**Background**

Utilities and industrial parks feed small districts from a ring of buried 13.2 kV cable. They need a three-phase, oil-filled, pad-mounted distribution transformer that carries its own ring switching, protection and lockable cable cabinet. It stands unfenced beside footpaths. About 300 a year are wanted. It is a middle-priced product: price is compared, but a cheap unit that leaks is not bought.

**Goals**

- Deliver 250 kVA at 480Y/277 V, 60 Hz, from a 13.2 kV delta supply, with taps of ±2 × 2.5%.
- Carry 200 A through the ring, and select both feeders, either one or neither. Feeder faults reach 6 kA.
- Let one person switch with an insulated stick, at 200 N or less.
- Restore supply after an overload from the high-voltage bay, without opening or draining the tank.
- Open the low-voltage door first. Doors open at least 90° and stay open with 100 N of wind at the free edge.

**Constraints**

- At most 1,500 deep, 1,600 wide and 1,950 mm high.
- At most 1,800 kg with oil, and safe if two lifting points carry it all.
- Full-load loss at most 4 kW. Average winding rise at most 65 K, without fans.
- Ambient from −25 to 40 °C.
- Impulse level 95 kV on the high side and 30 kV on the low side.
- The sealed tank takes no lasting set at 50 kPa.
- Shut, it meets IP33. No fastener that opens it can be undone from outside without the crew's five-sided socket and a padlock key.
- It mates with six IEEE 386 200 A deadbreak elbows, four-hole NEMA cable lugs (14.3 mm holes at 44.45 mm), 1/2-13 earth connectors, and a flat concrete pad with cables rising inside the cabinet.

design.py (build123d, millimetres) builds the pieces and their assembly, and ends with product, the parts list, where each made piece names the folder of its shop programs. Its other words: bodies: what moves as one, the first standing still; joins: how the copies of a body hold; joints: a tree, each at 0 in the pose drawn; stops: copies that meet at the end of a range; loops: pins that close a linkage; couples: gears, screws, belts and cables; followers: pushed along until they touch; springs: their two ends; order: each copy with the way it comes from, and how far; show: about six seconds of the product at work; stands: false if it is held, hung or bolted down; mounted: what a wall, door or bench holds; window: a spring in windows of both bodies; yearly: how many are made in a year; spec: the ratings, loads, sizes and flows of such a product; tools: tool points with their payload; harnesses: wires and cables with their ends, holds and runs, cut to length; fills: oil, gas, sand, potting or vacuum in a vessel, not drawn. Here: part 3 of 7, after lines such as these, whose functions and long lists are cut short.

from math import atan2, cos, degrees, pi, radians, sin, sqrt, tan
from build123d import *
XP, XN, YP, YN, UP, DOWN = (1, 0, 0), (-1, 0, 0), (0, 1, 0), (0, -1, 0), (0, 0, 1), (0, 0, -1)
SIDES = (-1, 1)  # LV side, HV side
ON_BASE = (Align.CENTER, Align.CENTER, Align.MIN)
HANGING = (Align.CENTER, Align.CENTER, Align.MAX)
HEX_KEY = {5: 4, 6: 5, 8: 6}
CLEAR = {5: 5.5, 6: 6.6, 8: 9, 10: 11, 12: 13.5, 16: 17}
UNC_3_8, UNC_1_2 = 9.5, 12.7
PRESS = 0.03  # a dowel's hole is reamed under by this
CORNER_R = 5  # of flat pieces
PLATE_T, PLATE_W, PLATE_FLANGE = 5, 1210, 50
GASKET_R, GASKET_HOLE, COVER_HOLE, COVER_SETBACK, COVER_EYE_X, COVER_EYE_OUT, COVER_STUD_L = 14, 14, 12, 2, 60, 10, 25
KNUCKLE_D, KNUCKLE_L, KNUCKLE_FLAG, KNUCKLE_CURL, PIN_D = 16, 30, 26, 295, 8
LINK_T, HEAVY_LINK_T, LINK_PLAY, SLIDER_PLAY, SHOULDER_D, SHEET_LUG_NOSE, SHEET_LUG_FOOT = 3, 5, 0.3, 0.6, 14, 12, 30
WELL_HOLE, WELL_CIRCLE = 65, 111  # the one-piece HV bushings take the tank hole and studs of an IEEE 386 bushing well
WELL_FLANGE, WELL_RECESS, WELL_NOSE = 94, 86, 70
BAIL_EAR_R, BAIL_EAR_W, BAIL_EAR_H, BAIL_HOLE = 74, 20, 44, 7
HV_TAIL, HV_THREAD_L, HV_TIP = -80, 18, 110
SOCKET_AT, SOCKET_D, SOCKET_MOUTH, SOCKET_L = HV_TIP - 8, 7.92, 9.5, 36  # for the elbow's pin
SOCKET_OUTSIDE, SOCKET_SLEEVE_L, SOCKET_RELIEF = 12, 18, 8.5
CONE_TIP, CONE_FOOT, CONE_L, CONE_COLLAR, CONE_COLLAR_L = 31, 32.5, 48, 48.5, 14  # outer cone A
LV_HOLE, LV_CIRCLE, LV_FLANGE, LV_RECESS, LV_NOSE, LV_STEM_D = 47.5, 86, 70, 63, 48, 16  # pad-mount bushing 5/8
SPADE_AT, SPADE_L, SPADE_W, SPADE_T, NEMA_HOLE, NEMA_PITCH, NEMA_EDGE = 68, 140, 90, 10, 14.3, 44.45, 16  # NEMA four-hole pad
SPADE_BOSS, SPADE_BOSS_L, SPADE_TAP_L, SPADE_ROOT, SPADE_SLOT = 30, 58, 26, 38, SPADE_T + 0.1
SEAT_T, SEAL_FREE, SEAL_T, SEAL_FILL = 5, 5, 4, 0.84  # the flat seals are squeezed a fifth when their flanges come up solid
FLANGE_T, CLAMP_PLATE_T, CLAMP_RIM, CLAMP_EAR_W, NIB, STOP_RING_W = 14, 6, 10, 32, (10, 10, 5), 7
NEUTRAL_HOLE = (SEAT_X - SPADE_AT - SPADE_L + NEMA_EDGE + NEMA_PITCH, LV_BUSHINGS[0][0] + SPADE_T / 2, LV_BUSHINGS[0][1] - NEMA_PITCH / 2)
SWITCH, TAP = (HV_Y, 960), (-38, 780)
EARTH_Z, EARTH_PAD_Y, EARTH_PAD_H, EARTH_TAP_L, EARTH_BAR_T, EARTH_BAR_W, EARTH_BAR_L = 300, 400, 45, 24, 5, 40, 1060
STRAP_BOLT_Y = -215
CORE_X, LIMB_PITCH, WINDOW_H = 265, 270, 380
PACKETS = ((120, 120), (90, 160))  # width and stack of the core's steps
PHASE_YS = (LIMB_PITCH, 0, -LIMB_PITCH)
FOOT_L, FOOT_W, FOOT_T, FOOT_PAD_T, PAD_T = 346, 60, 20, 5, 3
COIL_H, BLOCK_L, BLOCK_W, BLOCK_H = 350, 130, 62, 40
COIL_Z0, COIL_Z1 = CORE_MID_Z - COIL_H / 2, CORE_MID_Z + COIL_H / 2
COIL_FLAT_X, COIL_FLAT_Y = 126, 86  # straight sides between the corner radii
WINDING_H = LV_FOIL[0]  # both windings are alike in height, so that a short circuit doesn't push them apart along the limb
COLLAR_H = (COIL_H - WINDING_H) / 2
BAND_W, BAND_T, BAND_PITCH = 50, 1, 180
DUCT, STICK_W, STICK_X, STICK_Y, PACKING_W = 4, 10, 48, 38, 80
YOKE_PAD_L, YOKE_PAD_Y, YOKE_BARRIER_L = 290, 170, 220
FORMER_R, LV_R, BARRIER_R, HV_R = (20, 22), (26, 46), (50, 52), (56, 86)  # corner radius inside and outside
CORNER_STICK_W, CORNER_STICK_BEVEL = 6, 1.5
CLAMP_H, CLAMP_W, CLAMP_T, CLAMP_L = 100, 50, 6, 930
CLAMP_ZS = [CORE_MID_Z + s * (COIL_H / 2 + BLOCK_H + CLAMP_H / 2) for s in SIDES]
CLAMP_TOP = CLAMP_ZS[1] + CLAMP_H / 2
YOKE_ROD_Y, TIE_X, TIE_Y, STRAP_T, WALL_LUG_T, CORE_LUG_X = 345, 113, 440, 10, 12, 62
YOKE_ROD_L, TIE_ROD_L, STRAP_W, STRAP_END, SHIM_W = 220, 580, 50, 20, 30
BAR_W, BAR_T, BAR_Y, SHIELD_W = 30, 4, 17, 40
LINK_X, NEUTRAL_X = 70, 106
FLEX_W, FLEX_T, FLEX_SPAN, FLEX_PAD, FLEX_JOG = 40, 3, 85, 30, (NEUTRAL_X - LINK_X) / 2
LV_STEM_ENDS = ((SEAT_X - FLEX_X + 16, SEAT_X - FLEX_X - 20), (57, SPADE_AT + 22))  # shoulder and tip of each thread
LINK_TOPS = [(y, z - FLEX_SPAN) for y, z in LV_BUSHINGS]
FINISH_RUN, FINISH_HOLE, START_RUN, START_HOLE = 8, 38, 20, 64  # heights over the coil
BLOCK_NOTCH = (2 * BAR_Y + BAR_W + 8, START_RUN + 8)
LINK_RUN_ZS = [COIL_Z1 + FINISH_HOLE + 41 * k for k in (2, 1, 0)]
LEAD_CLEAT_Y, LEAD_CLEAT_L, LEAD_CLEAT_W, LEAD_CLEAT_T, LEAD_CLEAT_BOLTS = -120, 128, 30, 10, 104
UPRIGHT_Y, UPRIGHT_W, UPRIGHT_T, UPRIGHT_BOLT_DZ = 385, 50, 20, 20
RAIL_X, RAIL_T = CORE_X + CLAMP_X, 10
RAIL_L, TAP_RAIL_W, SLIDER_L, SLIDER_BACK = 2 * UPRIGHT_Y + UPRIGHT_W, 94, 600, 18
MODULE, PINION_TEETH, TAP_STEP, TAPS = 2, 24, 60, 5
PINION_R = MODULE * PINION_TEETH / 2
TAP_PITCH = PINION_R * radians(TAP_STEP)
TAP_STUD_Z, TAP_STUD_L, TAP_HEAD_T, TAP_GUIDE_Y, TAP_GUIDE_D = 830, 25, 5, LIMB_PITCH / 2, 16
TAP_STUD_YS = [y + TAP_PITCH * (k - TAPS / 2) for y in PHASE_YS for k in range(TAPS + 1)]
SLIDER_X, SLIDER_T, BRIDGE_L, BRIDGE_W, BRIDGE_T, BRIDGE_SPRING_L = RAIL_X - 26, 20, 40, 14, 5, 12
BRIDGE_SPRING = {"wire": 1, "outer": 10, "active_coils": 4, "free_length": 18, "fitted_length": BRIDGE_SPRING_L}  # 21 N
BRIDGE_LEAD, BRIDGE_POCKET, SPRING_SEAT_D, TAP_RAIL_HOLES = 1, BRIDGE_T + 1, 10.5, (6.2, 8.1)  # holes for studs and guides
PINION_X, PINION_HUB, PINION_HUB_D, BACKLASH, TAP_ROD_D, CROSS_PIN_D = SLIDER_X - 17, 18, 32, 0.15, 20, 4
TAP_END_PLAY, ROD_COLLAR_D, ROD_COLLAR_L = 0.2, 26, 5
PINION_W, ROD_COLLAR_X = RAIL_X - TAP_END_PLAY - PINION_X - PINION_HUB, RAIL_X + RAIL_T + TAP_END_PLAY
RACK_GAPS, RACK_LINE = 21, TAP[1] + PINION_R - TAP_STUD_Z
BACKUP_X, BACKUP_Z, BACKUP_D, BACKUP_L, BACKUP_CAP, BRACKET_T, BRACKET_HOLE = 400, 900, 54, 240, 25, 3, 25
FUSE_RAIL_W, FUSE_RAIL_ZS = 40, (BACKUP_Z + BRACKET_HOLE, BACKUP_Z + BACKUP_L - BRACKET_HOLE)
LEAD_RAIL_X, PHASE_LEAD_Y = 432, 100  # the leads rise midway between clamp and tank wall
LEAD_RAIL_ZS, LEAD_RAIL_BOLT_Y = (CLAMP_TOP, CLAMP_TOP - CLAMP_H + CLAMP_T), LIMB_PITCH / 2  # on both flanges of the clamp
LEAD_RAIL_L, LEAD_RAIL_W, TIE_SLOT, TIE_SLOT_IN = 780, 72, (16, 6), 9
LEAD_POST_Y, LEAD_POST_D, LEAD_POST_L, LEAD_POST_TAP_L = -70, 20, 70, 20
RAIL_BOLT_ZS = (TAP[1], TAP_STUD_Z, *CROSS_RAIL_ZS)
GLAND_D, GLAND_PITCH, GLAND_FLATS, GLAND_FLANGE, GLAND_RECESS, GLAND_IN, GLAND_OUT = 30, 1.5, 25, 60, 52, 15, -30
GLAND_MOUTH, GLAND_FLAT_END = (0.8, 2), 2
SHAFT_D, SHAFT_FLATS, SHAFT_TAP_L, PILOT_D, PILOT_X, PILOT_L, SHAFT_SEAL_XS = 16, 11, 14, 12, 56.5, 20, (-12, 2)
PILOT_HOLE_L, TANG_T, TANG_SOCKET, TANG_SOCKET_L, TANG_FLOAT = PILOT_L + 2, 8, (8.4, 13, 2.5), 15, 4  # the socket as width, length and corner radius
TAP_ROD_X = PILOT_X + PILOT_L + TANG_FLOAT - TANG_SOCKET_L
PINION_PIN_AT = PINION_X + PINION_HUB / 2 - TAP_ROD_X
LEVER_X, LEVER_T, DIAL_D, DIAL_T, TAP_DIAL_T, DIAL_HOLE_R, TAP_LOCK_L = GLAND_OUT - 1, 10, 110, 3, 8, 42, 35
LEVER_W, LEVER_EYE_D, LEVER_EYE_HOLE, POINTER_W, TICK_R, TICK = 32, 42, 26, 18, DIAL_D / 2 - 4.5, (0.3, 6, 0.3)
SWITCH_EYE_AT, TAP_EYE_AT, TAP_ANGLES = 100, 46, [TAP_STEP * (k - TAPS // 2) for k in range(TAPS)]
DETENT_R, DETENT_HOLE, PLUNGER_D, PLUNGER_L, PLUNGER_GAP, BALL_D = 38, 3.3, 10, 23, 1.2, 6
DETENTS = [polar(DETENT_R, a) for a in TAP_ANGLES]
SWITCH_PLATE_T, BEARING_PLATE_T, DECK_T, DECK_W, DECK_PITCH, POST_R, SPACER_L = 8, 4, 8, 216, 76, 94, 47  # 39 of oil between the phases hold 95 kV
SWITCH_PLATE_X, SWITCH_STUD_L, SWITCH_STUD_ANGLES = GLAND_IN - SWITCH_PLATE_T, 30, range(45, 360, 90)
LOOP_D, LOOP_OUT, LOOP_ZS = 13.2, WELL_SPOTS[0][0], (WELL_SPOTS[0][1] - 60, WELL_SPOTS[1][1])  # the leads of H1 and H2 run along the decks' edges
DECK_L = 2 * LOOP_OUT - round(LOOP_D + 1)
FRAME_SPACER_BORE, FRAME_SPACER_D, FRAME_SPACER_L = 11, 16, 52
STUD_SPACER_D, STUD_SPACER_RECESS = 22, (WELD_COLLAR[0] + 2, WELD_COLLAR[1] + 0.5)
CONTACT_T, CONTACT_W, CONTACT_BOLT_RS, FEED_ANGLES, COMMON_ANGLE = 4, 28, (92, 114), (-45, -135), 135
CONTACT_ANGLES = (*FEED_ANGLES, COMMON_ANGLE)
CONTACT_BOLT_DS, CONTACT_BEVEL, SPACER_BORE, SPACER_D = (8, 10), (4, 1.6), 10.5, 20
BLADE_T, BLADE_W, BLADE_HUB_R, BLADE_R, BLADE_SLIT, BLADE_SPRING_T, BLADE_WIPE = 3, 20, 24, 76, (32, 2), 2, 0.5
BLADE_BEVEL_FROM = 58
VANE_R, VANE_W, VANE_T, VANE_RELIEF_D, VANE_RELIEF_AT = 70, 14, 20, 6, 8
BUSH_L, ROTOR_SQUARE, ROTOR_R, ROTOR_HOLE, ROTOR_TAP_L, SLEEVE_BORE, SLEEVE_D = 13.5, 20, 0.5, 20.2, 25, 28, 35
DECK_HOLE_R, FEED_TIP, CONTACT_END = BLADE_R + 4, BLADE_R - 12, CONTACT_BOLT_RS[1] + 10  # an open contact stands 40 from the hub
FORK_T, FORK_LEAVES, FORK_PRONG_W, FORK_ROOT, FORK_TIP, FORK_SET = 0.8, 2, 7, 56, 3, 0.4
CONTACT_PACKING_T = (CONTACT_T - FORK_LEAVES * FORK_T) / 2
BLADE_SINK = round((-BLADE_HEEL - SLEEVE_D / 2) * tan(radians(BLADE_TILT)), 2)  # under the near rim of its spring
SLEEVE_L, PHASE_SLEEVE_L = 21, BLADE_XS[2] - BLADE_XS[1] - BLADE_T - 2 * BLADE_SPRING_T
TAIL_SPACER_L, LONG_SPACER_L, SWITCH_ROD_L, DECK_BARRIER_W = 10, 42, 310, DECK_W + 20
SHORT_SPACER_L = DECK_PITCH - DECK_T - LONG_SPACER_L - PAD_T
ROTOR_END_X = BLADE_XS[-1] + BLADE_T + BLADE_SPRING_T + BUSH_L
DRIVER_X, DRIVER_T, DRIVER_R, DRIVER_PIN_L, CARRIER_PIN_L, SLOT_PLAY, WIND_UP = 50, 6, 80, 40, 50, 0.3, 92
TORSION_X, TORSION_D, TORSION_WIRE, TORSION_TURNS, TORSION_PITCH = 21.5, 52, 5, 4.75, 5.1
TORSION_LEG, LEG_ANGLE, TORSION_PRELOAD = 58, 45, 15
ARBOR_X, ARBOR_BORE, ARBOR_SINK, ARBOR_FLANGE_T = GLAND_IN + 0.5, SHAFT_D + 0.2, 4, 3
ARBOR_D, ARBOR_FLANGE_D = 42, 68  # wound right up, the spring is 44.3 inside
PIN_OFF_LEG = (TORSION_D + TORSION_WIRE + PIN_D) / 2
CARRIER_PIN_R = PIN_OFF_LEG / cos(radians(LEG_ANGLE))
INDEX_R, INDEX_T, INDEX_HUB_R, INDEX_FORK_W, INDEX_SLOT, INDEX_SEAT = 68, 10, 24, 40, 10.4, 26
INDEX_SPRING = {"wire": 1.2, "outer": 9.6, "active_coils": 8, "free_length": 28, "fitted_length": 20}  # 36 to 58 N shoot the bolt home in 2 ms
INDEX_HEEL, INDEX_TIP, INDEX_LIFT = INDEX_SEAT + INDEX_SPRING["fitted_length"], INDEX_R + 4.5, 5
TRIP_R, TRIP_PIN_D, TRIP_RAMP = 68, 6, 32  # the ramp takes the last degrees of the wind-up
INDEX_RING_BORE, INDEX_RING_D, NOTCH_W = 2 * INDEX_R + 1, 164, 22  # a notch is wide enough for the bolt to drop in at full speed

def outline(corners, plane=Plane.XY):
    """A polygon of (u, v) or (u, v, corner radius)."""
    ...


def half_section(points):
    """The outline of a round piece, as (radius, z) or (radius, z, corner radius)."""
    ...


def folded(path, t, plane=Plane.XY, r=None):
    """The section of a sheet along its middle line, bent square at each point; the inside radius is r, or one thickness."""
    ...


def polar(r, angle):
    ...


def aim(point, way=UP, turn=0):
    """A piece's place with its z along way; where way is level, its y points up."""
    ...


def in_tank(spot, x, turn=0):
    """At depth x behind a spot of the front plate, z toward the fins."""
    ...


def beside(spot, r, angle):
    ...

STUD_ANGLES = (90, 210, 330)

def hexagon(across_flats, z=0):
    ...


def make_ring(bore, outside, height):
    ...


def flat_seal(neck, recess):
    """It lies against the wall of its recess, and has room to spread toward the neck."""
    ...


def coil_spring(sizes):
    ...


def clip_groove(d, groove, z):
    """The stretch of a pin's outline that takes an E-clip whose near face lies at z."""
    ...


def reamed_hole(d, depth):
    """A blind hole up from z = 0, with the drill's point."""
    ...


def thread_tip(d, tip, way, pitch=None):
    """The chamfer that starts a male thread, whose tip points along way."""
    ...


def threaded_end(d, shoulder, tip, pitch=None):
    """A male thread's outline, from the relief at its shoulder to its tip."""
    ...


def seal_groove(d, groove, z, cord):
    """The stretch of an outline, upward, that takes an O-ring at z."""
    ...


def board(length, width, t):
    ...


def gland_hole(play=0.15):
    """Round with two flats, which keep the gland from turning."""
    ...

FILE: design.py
def make_yoke_pad():
    return board(YOKE_PAD_L, PACKETS[-1][0], PAD_T)


def make_core_earth_shim():
    """Between yoke and the clamp that a lead bonds to the tank: the core's one earth."""
    return board(SHIM_W, PACKETS[-1][0], PAD_T)


def make_duct_stick():
    return board(STICK_W, COIL_H, DUCT)


def make_corner_stick():
    """It lies on x = 0. These stand one over the other round each corner, and keep the ducts open as the next layer is wound taut: the HV wire sags 0.8 between two, and stays 9 from the foil."""
    with BuildPart() as stick:
        Box(DUCT, CORNER_STICK_W, COIL_H, align=(Align.MIN, Align.CENTER, Align.MIN))
        chamfer(stick.edges().filter_by(Axis.Z).group_by(Axis.X)[-1], CORNER_STICK_BEVEL)
    return stick.part


def make_bar_shield():
    """Fills the outer duct where the finish bar stands nearest to the HV winding."""
    return board(SHIELD_W, COIL_H, DUCT)


def make_phase_barrier():
    return board(COIL_FLAT_X + 2 * HV_R[1], COIL_H, PAD_T)


def make_yoke_barrier():
    """Lines the window, between the yoke and the ends of two HV windings."""
    return board(YOKE_BARRIER_L, LIMB_PITCH - BLOCK_L - 2, PAD_T)


def make_limb_packing():
    """Driven in on four sides of the limb, it centres the coil and backs the former."""
    return board(PACKING_W, COIL_H, PAD_T)


def coil(radii, height):
    with BuildPart() as piece:
        with BuildSketch():
            for r, mode in zip(radii[::-1], (Mode.ADD, Mode.SUBTRACT)):
                RectangleRounded(COIL_FLAT_X + 2 * r, COIL_FLAT_Y + 2 * r, r, mode=mode)
        extrude(amount=height)
    return piece.part


def make_coil_former():
    return coil(FORMER_R, COIL_H)


def make_lv_winding():
    """Copper foil with epoxy-dotted paper: 301 A."""
    return coil(LV_R, WINDING_H)


def make_lv_collar():
    """Edge strip, wound in beside the foil."""
    return coil(LV_R, COLLAR_H)


def make_coil_barrier():
    return coil(BARRIER_R, COIL_H)


def make_hv_winding():
    """Layers of enamelled wire, with taps of 2.5% about a break in the outer layer: 6.3 A. It is wound against the foil, so that its start is in phase with the finish bar."""
    return coil(HV_R, WINDING_H)


def make_hv_collar():
    """Edge strip, wound in at the end of each layer: it takes the blocks' pressure, and keeps the wire 30 from the yoke."""
    return coil(HV_R, COLLAR_H)


def make_coil_band():
    """Glass tape, wound tight and cured, holds the outer layer against the burst of a short circuit."""
    return coil((HV_R[1], HV_R[1] + BAND_T), BAND_W)


def make_coil_block():
    """Presses on the coil's end at z = BLOCK_H; oil and the LV bars pass through its notch."""
    with BuildPart() as block:
        Box(BLOCK_W, BLOCK_L, BLOCK_H, align=(Align.MIN, Align.CENTER, Align.MIN))
        with Locations((0, 0, BLOCK_H)):
            Box(2 * BLOCK_W, *BLOCK_NOTCH, align=HANGING, mode=Mode.SUBTRACT)
    return block.part


def coil_bar(radius, run, plane_x, hole):
    """Welded across the foil's end in the duct at radius, then led forward over the coil to its link."""
    x, tab = -COIL_FLAT_X / 2 - radius, plane_x + 1.5 * BAR_T - CORE_X
    with BuildPart() as bar:
        extrude(folded([(x, COLLAR_H - COIL_H), (x, run), (tab, run), (tab, hole + BAR_W / 2)], BAR_T, Plane.XZ, r=5), BAR_W / 2, both=True)
        with Locations(in_tank((0, hole), tab)):
            Hole(CLEAR[10] / 2)
    return bar.part


def make_start_bar():
    return coil_bar(LV_R[0] - BAR_T / 2, START_RUN, NEUTRAL_X, START_HOLE)


def make_finish_bar():
    return coil_bar(LV_R[1] + BAR_T / 2, FINISH_RUN, LINK_X, FINISH_HOLE)


def phase_link(phase):
    """Flat copper from its flexible connector, at the origin, to the coil's finish bar."""
    y, z = LINK_TOPS[phase + 1]
    end, hole, run = PHASE_YS[phase] - BAR_Y - y, COIL_Z1 + FINISH_HOLE - z, LINK_RUN_ZS[phase] - z
    last = [(end + BAR_W / 2, run)] if run == hole else [(end, run), (end, hole - BAR_W / 2)]
    with BuildPart() as link:
        extrude(folded([(0, BAR_W / 2), (0, run), *last], BAR_W, r=5), BAR_T)
        with Locations((0, 0), (end, hole)):
            Hole(CLEAR[10] / 2)
    return link.part


def make_x1_link():
    return phase_link(0)


def make_x2_link():
    return phase_link(1)


def make_x3_link():
    return phase_link(2)


def make_neutral_link():
    """The star point: from the flexible connector of X0, at the origin, to the three start bars."""
    y, z = LINK_TOPS[0]
    run = COIL_Z1 + START_HOLE - z
    with BuildPart() as link:
        with BuildSketch():
            with Locations((0, run / 2)):
                Rectangle(BAR_W, BAR_W - run)
            Circle(CLEAR[10] / 2, mode=Mode.SUBTRACT)
            with Locations((BAR_Y - y, run)):
                RectangleRounded(2 * LIMB_PITCH + BAR_W, BAR_W, CORNER_R)
                with GridLocations(LIMB_PITCH, 0, 3, 1):
                    Circle(CLEAR[10] / 2, mode=Mode.SUBTRACT)
        extrude(amount=BAR_T)
    return link.part


def make_flex_connector():
    """Copper foils with press-welded ends, from the stem at the origin down to its link. It keeps the tank's breathing and the links' forces off the bushing."""
    with BuildPart() as connector:
        with BuildLine(Plane.YZ):
            FilletPolyline((FLEX_W / 2, 0), (-FLEX_PAD, 0), (FLEX_PAD - FLEX_SPAN, FLEX_JOG), (-FLEX_SPAN - BAR_W / 2, FLEX_JOG), radius=10 * FLEX_T)
        with BuildSketch(Plane.XZ.offset(-FLEX_W / 2)):
            Rectangle(FLEX_W, FLEX_T)
        sweep()
        Hole(CLEAR[16] / 2)
        with Locations((0, -FLEX_SPAN)):
            Hole(CLEAR[10] / 2)
    return connector.part


def make_lead_cleat():
    """A pair braces the two long links against each other in a short circuit."""
    with BuildPart() as cleat:
        Box(LEAD_CLEAT_W, LEAD_CLEAT_L, LEAD_CLEAT_T, align=ON_BASE)
        with GridLocations(0, LEAD_CLEAT_BOLTS, 1, 2):
            Hole(CLEAR[6] / 2)
    return cleat.part


# ---------------------------------------------------------------- tap changer and back-up fuses

def make_upright():
    """The origin is level with the middle of the upper clamp."""
    with BuildPart() as upright:
        with Locations((0, -CLAMP_H / 2)):
            Box(UPRIGHT_W, RAIL_BOLT_ZS[-1] + UPRIGHT_W / 2 - CLAMP_TOP + CLAMP_H, UPRIGHT_T, align=(Align.CENTER, Align.MIN, Align.MIN))
        with GridLocations(0, 2 * UPRIGHT_BOLT_DZ, 1, 2):
            Hole(CLEAR[10] / 2)
        with Locations(*[(0, z - CLAMP_ZS[1]) for z in RAIL_BOLT_ZS]):
            Hole(CLEAR[8] / 2)
    return upright.part


def make_tap_rail():
    """The origin is on the row of studs."""
    shaft = TAP[1] - TAP_STUD_Z
    with BuildPart() as rail:
        with BuildSketch():
            with Locations((0, shaft / 2)):
                RectangleRounded(RAIL_L, TAP_RAIL_W, CORNER_R)
                with GridLocations(2 * UPRIGHT_Y, -shaft, 2, 2):
                    Circle(CLEAR[8] / 2, mode=Mode.SUBTRACT)
            with Locations(*[(y, 0) for y in TAP_STUD_YS]):
                Circle(TAP_RAIL_HOLES[0] / 2, mode=Mode.SUBTRACT)
            with GridLocations(2 * TAP_GUIDE_Y, 0, 2, 1):
                Circle(TAP_RAIL_HOLES[1] / 2, mode=Mode.SUBTRACT)
            with Locations((TAP[0], shaft)):
                Circle(TAP_ROD_D / 2 + 0.1, mode=Mode.SUBTRACT)
        extrude(amount=RAIL_T)
    return rail.part


def make_lead_rail():
    """Two lie on the upper rear clamp; each HV lead is tied to their edge, x = 0, through a slot."""
    with BuildPart() as rail:
        with BuildSketch():
            RectangleRounded(LEAD_RAIL_W, LEAD_RAIL_L, CORNER_R, align=(Align.MAX, Align.CENTER))
            with Locations(*[(-TIE_SLOT_IN, y) for y in TAP_STUD_YS + [y + s * PHASE_LEAD_Y for y in PHASE_YS for s in SIDES]]):
                SlotOverall(*TIE_SLOT, rotation=90, mode=Mode.SUBTRACT)
            with Locations(*[(CORE_X + TIE_X - LEAD_RAIL_X, s * LEAD_RAIL_BOLT_Y) for s in SIDES]):
                Circle(CLEAR[12] / 2, mode=Mode.SUBTRACT)
        extrude(amount=RAIL_T)
    return rail.part


def make_lead_post():
    """Stands out from the top fuse rail on an M8, and carries the longest bayonet lead past the middle phase."""
    with BuildPart() as post:
        Cylinder(LEAD_POST_D / 2, LEAD_POST_L, align=ON_BASE)
        Hole(4, LEAD_POST_TAP_L)
    return post.part


def make_tap_stud():
    with BuildPart() as stud:
        revolve(half_section([(0, -TAP_HEAD_T), (BRIDGE_W / 2, -TAP_HEAD_T, 1.5), (BRIDGE_W / 2, 0), (3, 0), *thread_tip(6, TAP_STUD_L, 1), (0, TAP_STUD_L)]))
    return stud.part


def make_slider_guide():
    """A shoulder bolt; z = 0 is the rail's front face."""
    head = SLIDER_X - RAIL_X
    with BuildPart() as guide:
        revolve(half_section([(0, head), (TAP_GUIDE_D / 2, head), (TAP_GUIDE_D / 2, 0), (4, 0), *thread_tip(8, TAP_STUD_L, 1), (0, TAP_STUD_L)]))
        extrude(hexagon(22, head), -5)
    return guide.part


def make_tap_slider():
    """A rack bar that carries one sprung bridge for each phase; its slots end the travel."""
    half, flank = pi * MODULE / 4 + BACKLASH / 2, tan(radians(20))
    tip, root = RACK_LINE - MODULE, RACK_LINE + 1.25 * MODULE
    gap = [(-half - MODULE * flank, tip), (half + MODULE * flank, tip), (half - 1.25 * MODULE * flank, root), (1.25 * MODULE * flank - half, root)]
    phases = [(y, 0) for y in PHASE_YS]
    with BuildPart() as slider:
        with BuildSketch():
            with Locations((0, tip)):
                Rectangle(SLIDER_L, SLIDER_BACK - tip, align=(Align.CENTER, Align.MIN))
            with Locations(*[(TAP[0] + (k - RACK_GAPS // 2) * pi * MODULE, 0) for k in range(RACK_GAPS)]):
                Polygon(*gap, align=None, mode=Mode.SUBTRACT)
            with GridLocations(2 * TAP_GUIDE_Y, 0, 2, 1):
                SlotOverall((TAPS - 1) * TAP_PITCH + TAP_GUIDE_D, TAP_GUIDE_D + 0.2, mode=Mode.SUBTRACT)
        extrude(amount=SLIDER_T)
        with BuildSketch(Plane.XY.offset(SLIDER_T)):
            with Locations(*phases):
                SlotOverall(BRIDGE_L + 0.3, BRIDGE_W + 0.3)
        extrude(amount=-BRIDGE_POCKET, mode=Mode.SUBTRACT)
        with Locations(*[(y, 0, RAIL_X - SLIDER_X - TAP_HEAD_T - BRIDGE_T) for y in PHASE_YS]):
            Hole(SPRING_SEAT_D / 2, BRIDGE_SPRING_L)
    return slider.part


def make_tap_bridge():
    with BuildPart() as bridge:
        with BuildSketch():
            SlotOverall(BRIDGE_L, BRIDGE_W)
        extrude(amount=BRIDGE_T)
        chamfer(bridge.edges().group_by(Axis.Z)[-1], BRIDGE_LEAD)
    return bridge.part


def make_bridge_spring():
    return coil_spring(BRIDGE_SPRING)


def make_tap_pinion():
    base, root = PINION_R * cos(radians(20)), PINION_R - 1.25 * MODULE

    def half_tooth(r):
        roll, pitch_roll = sqrt(max((r / base) ** 2 - 1, 0)), tan(radians(20))
        return degrees((pi * MODULE / 4 - BACKLASH / 2) / PINION_R + pitch_roll - radians(20) - roll + atan2(roll, 1))

    radii = [base + (PINION_R + MODULE - base) * k / 4 for k in range(5)]
    with BuildSketch() as tooth:
        with BuildLine():
            flanks = [Spline(*[polar(r, s * half_tooth(r)) for r in radii]) for s in SIDES]
            Line(flanks[0] @ 1, flanks[1] @ 1)
            Polyline(flanks[0] @ 0, *[polar(root - 1, s * half_tooth(base)) for s in SIDES], flanks[1] @ 0)
        make_face()
    with BuildPart() as pinion:
        with BuildSketch(Plane.XY.offset(PINION_HUB)):
            Circle(root)
            with PolarLocations(0, PINION_TEETH):
                add(tooth.sketch)
        extrude(amount=PINION_W)
        Cylinder(PINION_HUB_D / 2, PINION_HUB, align=ON_BASE)
        Hole(TAP_ROD_D / 2)
        with Locations(aim((0, 0, PINION_HUB / 2), YP)):
            Hole(CROSS_PIN_D / 2)
    return pinion.part


def make_tap_rod():
    """Insulates the pinion from the handle. It runs in the rail between pinion and collar, and its socket rocks and slides on the shaft's tang,
    so that the core may stand 4 off the gland in any direction."""
    r, journal, step, end = TAP_ROD_D / 2, TAP_ROD_D / 2 - 0.03, PINION_X - TAP_ROD_X - 1, ROD_COLLAR_X + ROD_COLLAR_L - TAP_ROD_X
    with BuildPart() as rod:
        revolve(half_section([(0, 0), (r - 1, 0), (r, 1), (r, step - 2), (journal, step), (journal, end - 1), (journal - 1, end), (0, end)]))
        with BuildSketch():
            RectangleRounded(*TANG_SOCKET)
        extrude(amount=TANG_SOCKET_L, mode=Mode.SUBTRACT)
        with Locations(aim((0, 0, PINION_PIN_AT), YP)):
            Hole(CROSS_PIN_D / 2)
    return rod.part


def make_rod_collar():
    return make_ring(TAP_ROD_D, ROD_COLLAR_D, ROD_COLLAR_L)


def make_fuse_rail():
    with BuildPart() as rail:
        with BuildSketch():
            RectangleRounded(RAIL_L, FUSE_RAIL_W, CORNER_R)
            with Locations(*[(y, 0) for y in (*PHASE_YS, LEAD_POST_Y, -UPRIGHT_Y, UPRIGHT_Y)]):
                Circle(CLEAR[8] / 2, mode=Mode.SUBTRACT)
        extrude(amount=RAIL_T)
    return rail.part


def make_fuse_bracket():
    """The fuse's end lies on z = 0."""
    x = RAIL_X + RAIL_T + BRACKET_T / 2 - BACKUP_X
    with BuildPart() as bracket:
        extrude(folded([(BAR_W / 2, -BRACKET_T / 2), (x, -BRACKET_T / 2), (x, BRACKET_HOLE + BAR_W / 2)], BRACKET_T, Plane.XZ), BAR_W / 2, both=True)
        Hole(CLEAR[6] / 2)
        with Locations(in_tank((0, BRACKET_HOLE), x)):
            Hole(CLEAR[8] / 2)
    return bracket.part


def make_backup_fuse():
    r, cap = BACKUP_D / 2, BACKUP_CAP
    with BuildPart() as fuse:
        revolve(half_section([(0, 0), (r, 0), (r, cap), (r - 1, cap), (r - 1, BACKUP_L - cap), (r, BACKUP_L - cap), (r, BACKUP_L), (0, BACKUP_L)]))
        with Locations((0, 0, 0), (0, 0, BACKUP_L)):
            Hole(3, 14)
    return fuse.part


# ---------------------------------------------------------------- bushings; z = 0 is the face of their seat

HV_STEM = [(9, HV_TAIL), (9, -61), (7, -59), (7, -53), (9, -51), (9, 48), (8, 50), (8, SOCKET_AT)]  # the waist keys it lengthwise in the resin
LV_STEM = [(11, LV_STEM_ENDS[0][0] + 2), (11, 33), (9, 35), (9, 43), (11, 45), (11, 55)]
HV_KNURL, LV_KNURL = (-76, -64), (0, 28)  # from and to: a knurl takes the nuts' torque into the resin
NIB_ANGLE = STUD_ANGLES[0] + 60


def bushing(upper, lower, nose, flange, recess, hole):
    """The flange's rim comes up solid on the seat, round the gasket's recess. Three nibs key it in the clamp."""
    top = SEAL_T + FLANGE_T
    with BuildPart() as body:
        revolve(half_section([*upper, (nose / 2, top), (flange / 2 - 0.5, top, 1), (flange / 2, 0), (recess / 2 + 0.2, 0), (recess / 2, SEAL_T), (hole / 2 - 0.5, SEAL_T), *lower]))
        with BuildSketch(Plane.XY.offset(top)):
            with PolarLocations(nose / 2, 3, NIB_ANGLE):
                RectangleRounded(*NIB[:2], 1.5)
        extrude(amount=NIB[2], taper=2)
    return body.part


def make_hv_bushing():
    """Cast in one piece from its oil end to the outer cone A, 200 A deadbreak, which is its only face for a rubber part."""
    foot, collar = HV_TIP - CONE_L, HV_TIP - CONE_L - CONE_COLLAR_L
    cone = [(5, SOCKET_AT), (5.2, HV_TIP), (CONE_TIP / 2, HV_TIP), (CONE_FOOT / 2, foot), (CONE_COLLAR / 2, foot), (CONE_COLLAR / 2, collar), (WELL_NOSE / 2 - 1, collar, 4)]
    return bushing([*HV_STEM, *cone], [(WELL_HOLE / 2 - 1.5, -22, 20), (20, HV_TAIL + 3, 4)], WELL_NOSE, WELL_FLANGE, WELL_RECESS, WELL_HOLE)


def make_hv_stem():
    """3/8-16 for the lead at its oil end; the other end holds the sprung socket for the elbow's pin."""
    tip = HV_TAIL - HV_THREAD_L
    with BuildPart() as stem:
        revolve(half_section([(0, tip), *threaded_end(UNC_3_8, HV_TAIL, tip)[::-1], *HV_STEM, (0, SOCKET_AT)]))
        with Locations((0, 0, SOCKET_AT)):
            CounterBoreHole(SOCKET_RELIEF / 2, (SOCKET_OUTSIDE - PRESS) / 2, SOCKET_SLEEVE_L, SOCKET_L)
    return stem.part


def make_contact_socket():
    with BuildPart() as socket:
        Cylinder(SOCKET_OUTSIDE / 2, SOCKET_SLEEVE_L, align=HANGING)
        CounterSinkHole(SOCKET_D / 2, SOCKET_MOUTH / 2, counter_sink_angle=90)
    return socket.part


def make_lv_bushing():
    return bushing([*LV_STEM, (LV_NOSE / 2 - 4, LV_STEM[-1][1], 4)], [(LV_HOLE / 2 - 1, -12), (18, LV_STEM[0][1], 4)], LV_NOSE, LV_FLANGE, LV_RECESS, LV_HOLE)


def make_lv_stem():
    """M16 at both ends."""
    inner, outer = LV_STEM_ENDS
    r = LV_STEM[0][0]
    with BuildPart() as stem:
        revolve(half_section([(0, inner[1]), *threaded_end(LV_STEM_D, *inner)[::-1], (r, inner[0]), *LV_STEM[1:-1], (r, outer[0]), *threaded_end(LV_STEM_D, *outer), (0, outer[1])]))
    return stem.part


def make_spade():
    """NEMA four-hole pad."""
    edge = [(SPADE_BOSS / 2 + 3, SPADE_ROOT), (SPADE_W / 2, SPADE_BOSS_L + 4, 2 * CORNER_R), (SPADE_W / 2, SPADE_L, CORNER_R)]
    with BuildPart() as spade:
        extrude(outline([*edge, *[(-y, *rest) for y, *rest in edge[::-1]]], Plane.YZ), SPADE_T / 2, both=True)
        with Locations(Plane.YZ * Pos(0, SPADE_L - NEMA_EDGE - NEMA_PITCH / 2)):
            with GridLocations(NEMA_PITCH, NEMA_PITCH, 2, 2):
                Hole(NEMA_HOLE / 2)
    return spade.part


def make_spade_boss():
    """Screws onto the stem; the spade is silver-brazed into its slot."""
    with BuildPart() as block:
        Box(SPADE_BOSS, SPADE_BOSS, SPADE_BOSS_L, align=ON_BASE)
        Hole(LV_STEM_D / 2, SPADE_TAP_L)
        with Locations((0, 0, SPADE_ROOT)):
            Box(SPADE_SLOT, SPADE_BOSS, SPADE_BOSS_L, align=ON_BASE, mode=Mode.SUBTRACT)
    return block.part

def make_earth_strap():
    """From spade X0, at the origin, down to the earth bar; it comes off for testing."""
    bar, bolt, drop = -PLATE_T - EARTH_PAD_H - EARTH_BAR_T - BAR_T / 2 - NEUTRAL_HOLE[0], STRAP_BOLT_Y - NEUTRAL_HOLE[1], EARTH_Z - NEUTRAL_HOLE[2]
    w = BAR_W / 2
    with BuildPart() as strap:
        extrude(outline([(-w, w, 5), (-w, drop - w, 20), (w + 10, drop - w), (w + 10, drop + w), (w, drop + w, 5), (w, w, 5)], Plane.XZ), -BAR_T)
        extrude(folded([(w + 10, BAR_T / 2), (bar, BAR_T / 2), (bar, bolt - w)], BAR_T, Plane.XY.offset(drop), r=5), w, both=True)
        with Locations(aim((0, 0, 0), YP)):
            Hole(CLEAR[12] / 2)
        with Locations(in_tank((bolt, drop), bar)):
            Hole(CLEAR[8] / 2)
    return strap.part


def make_well_seat():
    """Seal-welded on the front plate: it carries the studs, and keeps the gasket flat when the tank breathes."""
    return make_ring(WELL_HOLE, WELL_CIRCLE + 24, SEAT_T)


def make_lv_seat():
    return make_ring(LV_HOLE, LV_CIRCLE + 24, SEAT_T)


def bushing_clamp(circle, flange, nose):
    """Its nuts take 12 N m, which is 150 MPa at the root of an ear."""
    with BuildPart() as clamp:
        with BuildSketch():
            Circle(flange / 2 + CLAMP_RIM)
            with PolarLocations(circle / 2 - 8, 3, STUD_ANGLES[0]):
                SlotCenterToCenter(16, CLAMP_EAR_W)
            Circle(nose / 2 + 0.5, mode=Mode.SUBTRACT)
            with PolarLocations(nose / 2, 3, NIB_ANGLE):
                RectangleRounded(NIB[0] + 1, NIB[1] + 0.5, 1.5, mode=Mode.SUBTRACT)
            with PolarLocations(circle / 2, 3, STUD_ANGLES[0]):
                Circle(5.25, mode=Mode.SUBTRACT)
        extrude(amount=CLAMP_PLATE_T)
    return clamp.part


def make_well_clamp():
    """Two ears take the bail that holds a deadbreak elbow on its cone."""
    ring, m = bushing_clamp(WELL_CIRCLE, WELL_FLANGE, WELL_NOSE), CLAMP_PLATE_T / 2
    with BuildPart() as clamp:
        add(ring)
        extrude(folded([(-BAIL_EAR_R, BAIL_EAR_H), (-BAIL_EAR_R, m), (BAIL_EAR_R, m), (BAIL_EAR_R, BAIL_EAR_H)], CLAMP_PLATE_T, Plane.XZ, 2 * CLAMP_PLATE_T), BAIL_EAR_W / 2, both=True)
        fillet(clamp.edges().filter_by(Axis.X).group_by(Axis.Z)[-1], 5)
        Hole(WELL_NOSE / 2 + 0.5)
        with Locations(aim((0, 0, BAIL_EAR_H - BAIL_EAR_W / 2), XP)):
            Hole(BAIL_HOLE / 2)
    return clamp.part


def make_lv_clamp():
    return bushing_clamp(LV_CIRCLE, LV_FLANGE, LV_NOSE)


def make_well_gasket():
    return flat_seal(WELL_HOLE - 1, WELL_RECESS)


def make_lv_gasket():
    return flat_seal(LV_HOLE - 1, LV_RECESS)


# ---------------------------------------------------------------- glands, handles and load-break switch

def make_gland():
    """Leads a shaft through the front plate; M30 x 1.5 with two flats. The bore's mouths lead the O-rings in."""
    bore, (flare, lead) = SHAFT_D / 2, GLAND_MOUTH
    with BuildPart() as gland:
        revolve(half_section([(bore + flare, GLAND_OUT), (bore, GLAND_OUT + lead), (bore, GLAND_IN - lead), (bore + flare, GLAND_IN), (GLAND_FLANGE / 2, GLAND_IN),
                              (GLAND_FLANGE / 2, SEAL_T), (GLAND_D / 2, SEAL_T), *thread_tip(GLAND_D, GLAND_OUT, -1, GLAND_PITCH)]))
        with Locations(*[(0, s * (GLAND_FLATS + GLAND_D) / 2, GLAND_FLAT_END) for s in SIDES]):
            Box(GLAND_D, GLAND_D, GLAND_FLAT_END - GLAND_OUT, align=HANGING, mode=Mode.SUBTRACT)
    return gland.part


def make_gland_gasket():
    return flat_seal(GLAND_D, GLAND_RECESS)


def stop_ring(recess):
    """Welded on the front plate round a gasket: the flange comes up solid on it."""
    return make_ring(recess, recess + 2 * STOP_RING_W, SEAL_T)


def make_gland_stop_ring():
    return stop_ring(GLAND_RECESS)


def double_flat(play):
    with BuildSketch() as sketch:
        Circle(SHAFT_D / 2 + play)
        Rectangle(SHAFT_FLATS + 2 * play, 2 * SHAFT_D, mode=Mode.INTERSECT)
    return sketch.sketch


def gland_shaft(grooves=()):
    """Flats for the handle, two O-ring grooves, any further grooves, and the pilot."""
    d, pilot, end = SHAFT_D - 0.06, PILOT_D / 2 - 0.03, PILOT_X + PILOT_L
    seals = [p for x in SHAFT_SEAL_XS for p in seal_groove(d, 12, x, 2.5)]
    with BuildPart() as shaft:
        revolve(half_section([(0, LEVER_X), (d / 2, LEVER_X), *seals, *[p for x in grooves for p in clip_groove(d, 12, x)], (d / 2, PILOT_X - 1), (d / 2 - 0.5, PILOT_X),
                              (pilot, PILOT_X), (pilot, end - 1), (pilot - 1, end), (0, end)]))
        extrude(Plane.XY.offset(LEVER_X) * double_flat(-0.03), -LEVER_T)
        with Locations((0, 0, LEVER_X - LEVER_T)):
            Hole(3, SHAFT_TAP_L)
    return shaft.part


def make_operating_shaft():
    return gland_shaft()


def make_tap_shaft():
    """A clip holds it in its gland, and its pilot is flattened to a tang."""
    with BuildPart() as shaft:
        add(gland_shaft([GLAND_IN + 0.2]))
        with Locations(*[(s * (TANG_T + PILOT_D) / 2, 0, PILOT_X) for s in SIDES]):
            Box(PILOT_D, PILOT_D, PILOT_L, align=ON_BASE, mode=Mode.SUBTRACT)
    return shaft.part


def lever(eye):
    """A pointer above, and an eye for the hot stick so far below."""
    flank = [(LEVER_W / 2, -eye), (LEVER_W / 2, 10, 20), (POINTER_W / 2, DIAL_HOLE_R + 4, CORNER_R)]
    with BuildPart() as handle:
        extrude(outline([*flank, (0, DIAL_D / 2 + 3, 2), *[(-x, *rest) for x, *rest in flank[::-1]]]), LEVER_T)
        with Locations((0, -eye)):
            Cylinder(LEVER_EYE_D / 2, LEVER_T, align=ON_BASE)
            Hole(LEVER_EYE_HOLE / 2)
        extrude(double_flat(0.1), LEVER_T, mode=Mode.SUBTRACT)
    return handle.part


def make_operating_handle():
    """The switch trips at 18 N m, which is 180 N at the eye."""
    return lever(SWITCH_EYE_AT)


def make_tap_handle():
    """An ear carries the ball plunger that clicks in at each tap. The lock screw's head seats on the pointer only there, and stands 7 off between two taps."""
    with BuildPart() as handle:
        add(lever(TAP_EYE_AT))
        with BuildSketch():
            SlotCenterPoint((DETENT_R - PLUNGER_D, 0), (DETENT_R, 0), 2 * PLUNGER_D)
        extrude(amount=LEVER_T)
        for spot, d in (((0, DIAL_HOLE_R), 8), ((DETENT_R, 0), PLUNGER_D)):
            with Locations(spot):
                Hole(d / 2)
    return handle.part


def make_detent_plunger():
    """z = 0 is its mouth."""
    with BuildPart() as plunger:
        Cylinder(PLUNGER_D / 2, PLUNGER_L, align=ON_BASE)
        Hole(BALL_D / 2 + 0.03, BALL_D)
        extrude(hexagon(HEX_KEY[6], PLUNGER_L), -4, mode=Mode.SUBTRACT)
    return plunger.part


def make_detent_ball():
    with BuildPart() as ball:
        Sphere(BALL_D / 2)
    return ball.part


def dial(angles, t):
    with BuildPart() as plate:
        Cylinder(DIAL_D / 2, t, align=ON_BASE)
        extrude(gland_hole(), t, mode=Mode.SUBTRACT)
        with Locations(*[Rot(Z=a) * Pos(0, TICK_R, t) for a in angles]):
            Box(*TICK, align=HANGING, mode=Mode.SUBTRACT)
    return plate.part


def make_tap_dial():
    """A hole for the lock screw and one for the detent's ball at each tap."""
    with BuildPart() as plate:
        add(dial(TAP_ANGLES, TAP_DIAL_T))
        with Locations(*[polar(DIAL_HOLE_R, 90 + a) for a in TAP_ANGLES]):
            Hole(CLEAR[8] / 2)
        with Locations(*DETENTS):
            Hole(DETENT_HOLE / 2)
    return plate.part


def make_switch_dial():
    return dial(range(0, 360, 90), DIAL_T)


def make_switch_plate():
    """Four studs in the front plate take the switch's weight and torque; the gland's flange only centres it."""
    with BuildPart() as plate:
        Cylinder(DECK_W / 2, SWITCH_PLATE_T, align=ON_BASE)
        Hole(GLAND_FLANGE / 2 + 0.15)
        with PolarLocations(POST_R, 4):
            Hole(5)  # M10
        with PolarLocations(POST_R, 4, SWITCH_STUD_ANGLES[0]):
            Hole(COVER_HOLE / 2)
    return plate.part


def make_stud_spacer():
    """Its counterbore clears the stud's weld collar, so that it seats on the front plate."""
    d, depth = STUD_SPACER_RECESS
    with BuildPart() as spacer:
        Cylinder(STUD_SPACER_D / 2, SWITCH_PLATE_X, align=ON_BASE)
        with Locations(aim((0, 0, 0), DOWN)):
            CounterBoreHole(CLEAR[10] / 2, d / 2, depth)
    return spacer.part


def make_bearing_plate():
    with BuildPart() as plate:
        Cylinder(DECK_W / 2, BEARING_PLATE_T, align=ON_BASE)
        Hole(SLEEVE_D / 2 + 0.15)
        with PolarLocations(POST_R, 4):
            Hole(SPACER_BORE / 2)
    return plate.part


def along_leg(side, off, out):
    """A point beside one of the torsion spring's crossed legs: off from the axis, and out along the leg."""
    return beside(polar(off, 90 - side * LEG_ANGLE), out, 90 + side * LEG_ANGLE)


DRIVER_PINS = [along_leg(s, PIN_OFF_LEG, TORSION_LEG - 6) for s in SIDES]
LEG_ZS = dict(zip(SIDES, (0, TORSION_TURNS * TORSION_PITCH)))


def make_switch_driver():
    """Welded to the shaft. Its two pins wind the torsion spring either way, until a ramp of the lower window draws the index bolt."""
    dwell, drawn = TRIP_R - SLOT_PLAY, TRIP_R - SLOT_PLAY - INDEX_LIFT
    slots = ((CARRIER_PIN_R, 90, WIND_UP - degrees(SLOT_PLAY / CARRIER_PIN_R), PIN_D), (dwell, 270, WIND_UP - TRIP_RAMP, TRIP_PIN_D), (drawn, 270, WIND_UP, TRIP_PIN_D))
    with BuildPart() as driver:
        with BuildSketch():
            Circle(DRIVER_R)
            for r, middle, half, pin in slots:
                with BuildLine(mode=Mode.PRIVATE):
                    arc = CenterArc((0, 0), r, middle - half, 2 * half)
                SlotArc(arc, pin + 2 * SLOT_PLAY, mode=Mode.SUBTRACT)
            for s in SIDES:
                with BuildLine(mode=Mode.PRIVATE):
                    ramp = ThreePointArc(*[polar(drawn + share * INDEX_LIFT, 270 + s * (WIND_UP - share * TRIP_RAMP)) for share in (0, 0.5, 1)])
                SlotArc(ramp, TRIP_PIN_D + 2 * SLOT_PLAY, mode=Mode.SUBTRACT)
        extrude(amount=DRIVER_T)
        Hole(SHAFT_D / 2 + 0.1)
        with Locations(*DRIVER_PINS):
            Hole((PIN_D - PRESS) / 2)
    return driver.part


def make_torsion_spring():
    """Its crossed legs straddle the pins of driver and index arm, so that either way winds it tighter: 14.5 N m and 12.6 J throw the rotor to the next notch.
    With both feeders closed the contacts drag with 9 N m at a friction of 0.3, and with 12 N m at 0.4."""
    r = TORSION_D / 2
    with BuildPart() as spring:
        with Locations((0, 0, -TORSION_WIRE / 2)):
            Cylinder(r + TORSION_WIRE / 2, LEG_ZS[1] + TORSION_WIRE, align=ON_BASE)
        Hole(r - TORSION_WIRE / 2)
        with Locations(*[aim((*along_leg(s, r, 0), z), (*along_leg(s, 0, 1), 0)) for s, z in LEG_ZS.items()]):
            Cylinder(TORSION_WIRE / 2 - 0.01, TORSION_LEG, align=ON_BASE)
    return spring.part


def make_spring_arbor():
    """Its flange keeps the spring's leg on the pins, and ends the rotor's float on the switch plate; the countersink clears the weld between shaft and driver."""
    with BuildPart() as arbor:
        Cylinder(ARBOR_FLANGE_D / 2, ARBOR_FLANGE_T, align=ON_BASE)
        with Locations((0, 0, DRIVER_X - ARBOR_X)):
            Cylinder(ARBOR_D / 2, DRIVER_X - ARBOR_X, align=HANGING)
            CounterSinkHole(ARBOR_BORE / 2, ARBOR_BORE / 2 + ARBOR_SINK, counter_sink_angle=90)
    return arbor.part


def make_index_arm():
    """On the rotor: its upper end carries the pin that the torsion spring drives, and its fork the index bolt."""
    downward = (Align.CENTER, Align.MAX)
    with BuildPart() as arm:
        with BuildSketch():
            Rectangle(INDEX_FORK_W, 2 * INDEX_R, align=downward)
            Circle(INDEX_R, mode=Mode.INTERSECT)
            Circle(INDEX_HUB_R)
            SlotCenterPoint((0, CARRIER_PIN_R / 2), (0, 0), INDEX_HUB_R)
            RectangleRounded(ROTOR_HOLE, ROTOR_HOLE, ROTOR_R, mode=Mode.SUBTRACT)
            with Locations((0, -INDEX_SEAT)):
                RectangleRounded(INDEX_SLOT, INDEX_R, ROTOR_R, align=downward, mode=Mode.SUBTRACT)
        extrude(amount=INDEX_T)
        with Locations((0, CARRIER_PIN_R)):
            Hole((PIN_D - PRESS) / 2)
    return arm.part


def make_index_bolt():
    """Holds the rotor while the spring is wound, and stops it in the next notch; its pin runs in the driver's window. The origin is on the switch's axis."""
    with BuildPart() as bolt:
        with Locations((0, -INDEX_HEEL)):
            Box(INDEX_T, INDEX_TIP - INDEX_HEEL, INDEX_T, align=(Align.CENTER, Align.MAX, Align.MIN))
        with Locations((0, -TRIP_R)):
            Cylinder(TRIP_PIN_D / 2, DRIVER_T, align=HANGING)
    return bolt.part


def make_index_spring():
    return coil_spring(INDEX_SPRING)


def make_index_ring():
    """A notch for each position: both feeders, A, none, B."""
    with BuildPart() as ring:
        with BuildSketch():
            Circle(INDEX_RING_D / 2)
            Circle(INDEX_RING_BORE / 2, mode=Mode.SUBTRACT)
            for turn in (0, 90):
                RectangleRounded(2 * (INDEX_TIP + 1), NOTCH_W, 1, rotation=turn, mode=Mode.SUBTRACT)
        extrude(amount=INDEX_T)
    return ring.part


def make_rotor_shaft():
    pilot = reamed_hole(PILOT_D, PILOT_HOLE_L)
    with BuildPart() as shaft:
        with BuildSketch():
            RectangleRounded(ROTOR_SQUARE, ROTOR_SQUARE, ROTOR_R)
        extrude(amount=ROTOR_END_X - PILOT_X)
        add(pilot, mode=Mode.SUBTRACT)
        with Locations((0, 0, ROTOR_END_X - PILOT_X)):
            Hole(5, ROTOR_TAP_L)  # M10
    return shaft.part


def make_rotor_bush():
    return make_ring(SLEEVE_BORE, SLEEVE_D, BUSH_L)


def make_rotor_vane():
    """Paddles in the oil: it takes nothing from the spring at the start of a throw, and keeps a free rotor to 80 rad/s at the index bolt's stop."""
    with BuildPart() as vane:
        with BuildSketch() as cross:
            Circle(BLADE_HUB_R)
            for turn in (0, 90):
                RectangleRounded(2 * VANE_R, VANE_W, 2, rotation=turn)
            fillet(cross.vertices().sort_by_distance((0, 0, 0))[:8], 8)
            Rectangle(ROTOR_HOLE, ROTOR_HOLE, mode=Mode.SUBTRACT)
            with GridLocations(2 * VANE_RELIEF_AT, 2 * VANE_RELIEF_AT, 2, 2):
                Circle(VANE_RELIEF_D / 2, mode=Mode.SUBTRACT)
        extrude(amount=VANE_T)
    return vane.part


def make_rotor_sleeve():
    return make_ring(SLEEVE_BORE, SLEEVE_D, SLEEVE_L)


def make_phase_sleeve():
    return make_ring(SLEEVE_BORE, SLEEVE_D, PHASE_SLEEVE_L)


def make_blade_spacer():
    """The slip ring of the common contact. It is thinner than the feed contacts, so that the wave springs press the floating blades onto these: 33 N on each face."""
    return make_ring(SLEEVE_BORE, SLEEVE_D, CONTACT_T - 2 * BLADE_WIPE)


def make_blade_spring():
    return make_ring(SLEEVE_BORE, SLEEVE_D, BLADE_SPRING_T + BLADE_SINK)


def make_rotor_washer():
    return make_ring(CLEAR[10], SLEEVE_D, LINK_T)


def make_frame_spacer():
    """Of steel, so that it earths the bearing plate."""
    return make_ring(FRAME_SPACER_BORE, FRAME_SPACER_D, FRAME_SPACER_L)


def make_deck_spacer():
    return make_ring(SPACER_BORE, SPACER_D, SPACER_L)


def make_tail_spacer():
    return make_ring(SPACER_BORE, SPACER_D, TAIL_SPACER_L)


def make_long_spacer():
    return make_ring(SPACER_BORE, SPACER_D, LONG_SPACER_L)


def make_short_spacer():
    return make_ring(SPACER_BORE, SPACER_D, SHORT_SPACER_L)


def make_deck_barrier():
    """Stands between the terminal bolts of two phases, and keeps the gas of one arc from the next deck."""
    with BuildPart() as barrier:
        with BuildSketch():
            RectangleRounded(DECK_BARRIER_W, DECK_BARRIER_W, 30)
            Circle(SLEEVE_D / 2 + 1.5, mode=Mode.SUBTRACT)
            with PolarLocations(POST_R, 4):
                Circle(SPACER_BORE / 2, mode=Mode.SUBTRACT)
        extrude(amount=PAD_T)
    return barrier.part


def make_switch_deck():
    """Its wings brace the loop leads, which are lashed on through the slots."""
    ties = [(DECK_L / 2 - TIE_SLOT_IN, z - SWITCH[1]) for z in (*LOOP_ZS, sum(LOOP_ZS) / 2)]
    with BuildPart() as deck:
        with BuildSketch():
            RectangleRounded(DECK_L, DECK_W, 20)
            with Locations(*[(s * y, z) for y, z in ties for s in SIDES]):
                SlotOverall(*TIE_SLOT, rotation=90, mode=Mode.SUBTRACT)
            with Locations(*[(s * (DECK_L / 2 - 20), polar(CONTACT_BOLT_RS[1], FEED_ANGLES[0])[1] + 10) for s in SIDES]):
                SlotOverall(*TIE_SLOT, mode=Mode.SUBTRACT)
            Circle(DECK_HOLE_R, mode=Mode.SUBTRACT)
            with PolarLocations(POST_R, 4):
                Circle(SPACER_BORE / 2, mode=Mode.SUBTRACT)
            for r, d in zip(CONTACT_BOLT_RS, CONTACT_BOLT_DS):
                with Locations(*[polar(r, a) for a in CONTACT_ANGLES]):
                    Circle(CLEAR[d] / 2, mode=Mode.SUBTRACT)
        extrude(amount=DECK_T)
    return deck.part


def make_tail_bearing():
    with BuildPart() as bearing:
        with BuildSketch() as cross:
            Circle(SLEEVE_D / 2 + 14)
            for turn in (0, 90):
                SlotCenterToCenter(2 * POST_R, 26, rotation=turn)
            fillet(cross.vertices().sort_by_distance((0, 0, 0))[:8], 8)
            Circle(SLEEVE_D / 2 + 0.15, mode=Mode.SUBTRACT)
            with PolarLocations(POST_R, 4):
                Circle(SPACER_BORE / 2, mode=Mode.SUBTRACT)
        extrude(amount=DECK_T)
    return bearing.part


def contact_holes():
    with BuildSketch() as holes:
        for r, d in zip(CONTACT_BOLT_RS, CONTACT_BOLT_DS):
            with Locations((r, 0)):
                Circle(CLEAR[d] / 2)
    return holes.sketch


def contact_bar(t):
    """What lies on the deck, along x from the switch's axis."""
    with BuildPart() as bar:
        with Locations((DECK_HOLE_R, 0)):
            Box(CONTACT_END - DECK_HOLE_R, CONTACT_W, t, align=(Align.MIN, Align.CENTER, Align.MIN))
        extrude(contact_holes(), t, mode=Mode.SUBTRACT)
    return bar.part


def make_feed_contact():
    """The edges of its tip are bevelled: the blades ride on there, and draw their arc there, off the flat that carries the current."""
    w, t, (run, rise), bar = CONTACT_W / 2, CONTACT_T, CONTACT_BEVEL, contact_bar(CONTACT_T)
    section = [(-w, rise), (run - w, 0), (w - run, 0), (w, rise), (w, t - rise), (w - run, t), (run - w, t), (-w, t - rise)]
    with BuildPart() as contact:
        add(bar)
        extrude(outline(section, Plane.YZ.offset(FEED_TIP)), DECK_HOLE_R - FEED_TIP)
    return contact.part


def make_contact_packing():
    """Lifts the common contact to midway between the blades."""
    return contact_bar(CONTACT_PACKING_T)


def make_common_contact():
    """One leaf of the fork for the windings' 11 A, in series with both fuses; each prong is drawn FORK_SET into the slip ring, and presses it with 20 N."""
    inner = SLEEVE_D / 2 - FORK_SET
    outer = inner + FORK_PRONG_W
    half = [(CONTACT_END, CONTACT_W / 2), (CONTACT_BOLT_RS[1], CONTACT_W / 2, 10), (DECK_HOLE_R, outer, 10), (-FORK_TIP, outer, 3), (-FORK_TIP, inner, 1), (FORK_ROOT, inner, CORNER_R)]
    with BuildPart() as contact:
        extrude(outline([*half, *[(x, -y, *r) for x, y, *r in half[::-1]]]), FORK_T)
        extrude(contact_holes(), FORK_T, mode=Mode.SUBTRACT)
    return contact.part


def make_switch_blade():
    """A pair of vee blades always pinches the slip ring, and with its arms both feed contacts, one or none.
    Each arm is slit, so that four fingers share a fault: 0.34 V each at the crest of 7.5 kA, where the current draws the blades together with 29 N more.
    The edges that face the other blade are bevelled: the open pair is 6.2 wide at its mouth, and takes a contact that stands 2.7 off its middle."""
    (run, rise), w = CONTACT_BEVEL, BLADE_W / 2
    bevels = [Rot(Z=a) * outline([(s * w, BLADE_T - rise), (s * w, BLADE_T), (s * (w - run), BLADE_T)], Plane.YZ.offset(BLADE_BEVEL_FROM)) for a in FEED_ANGLES for s in SIDES]
    with BuildPart() as blade:
        with BuildSketch():
            Circle(BLADE_HUB_R)
            with Locations(*[Rot(Z=a) * Pos(BLADE_R / 2, 0) for a in FEED_ANGLES]):
                RectangleRounded(BLADE_R, BLADE_W, 4)
            with Locations(*[Rot(Z=a) * Pos(BLADE_R, 0) for a in FEED_ANGLES]):
                SlotOverall(2 * BLADE_SLIT[0], BLADE_SLIT[1], mode=Mode.SUBTRACT)
            Rectangle(ROTOR_HOLE, ROTOR_HOLE, mode=Mode.SUBTRACT)
        extrude(amount=BLADE_T)
        for bevel in bevels:
            extrude(bevel, BLADE_R - BLADE_BEVEL_FROM, mode=Mode.SUBTRACT)
    return blade.part
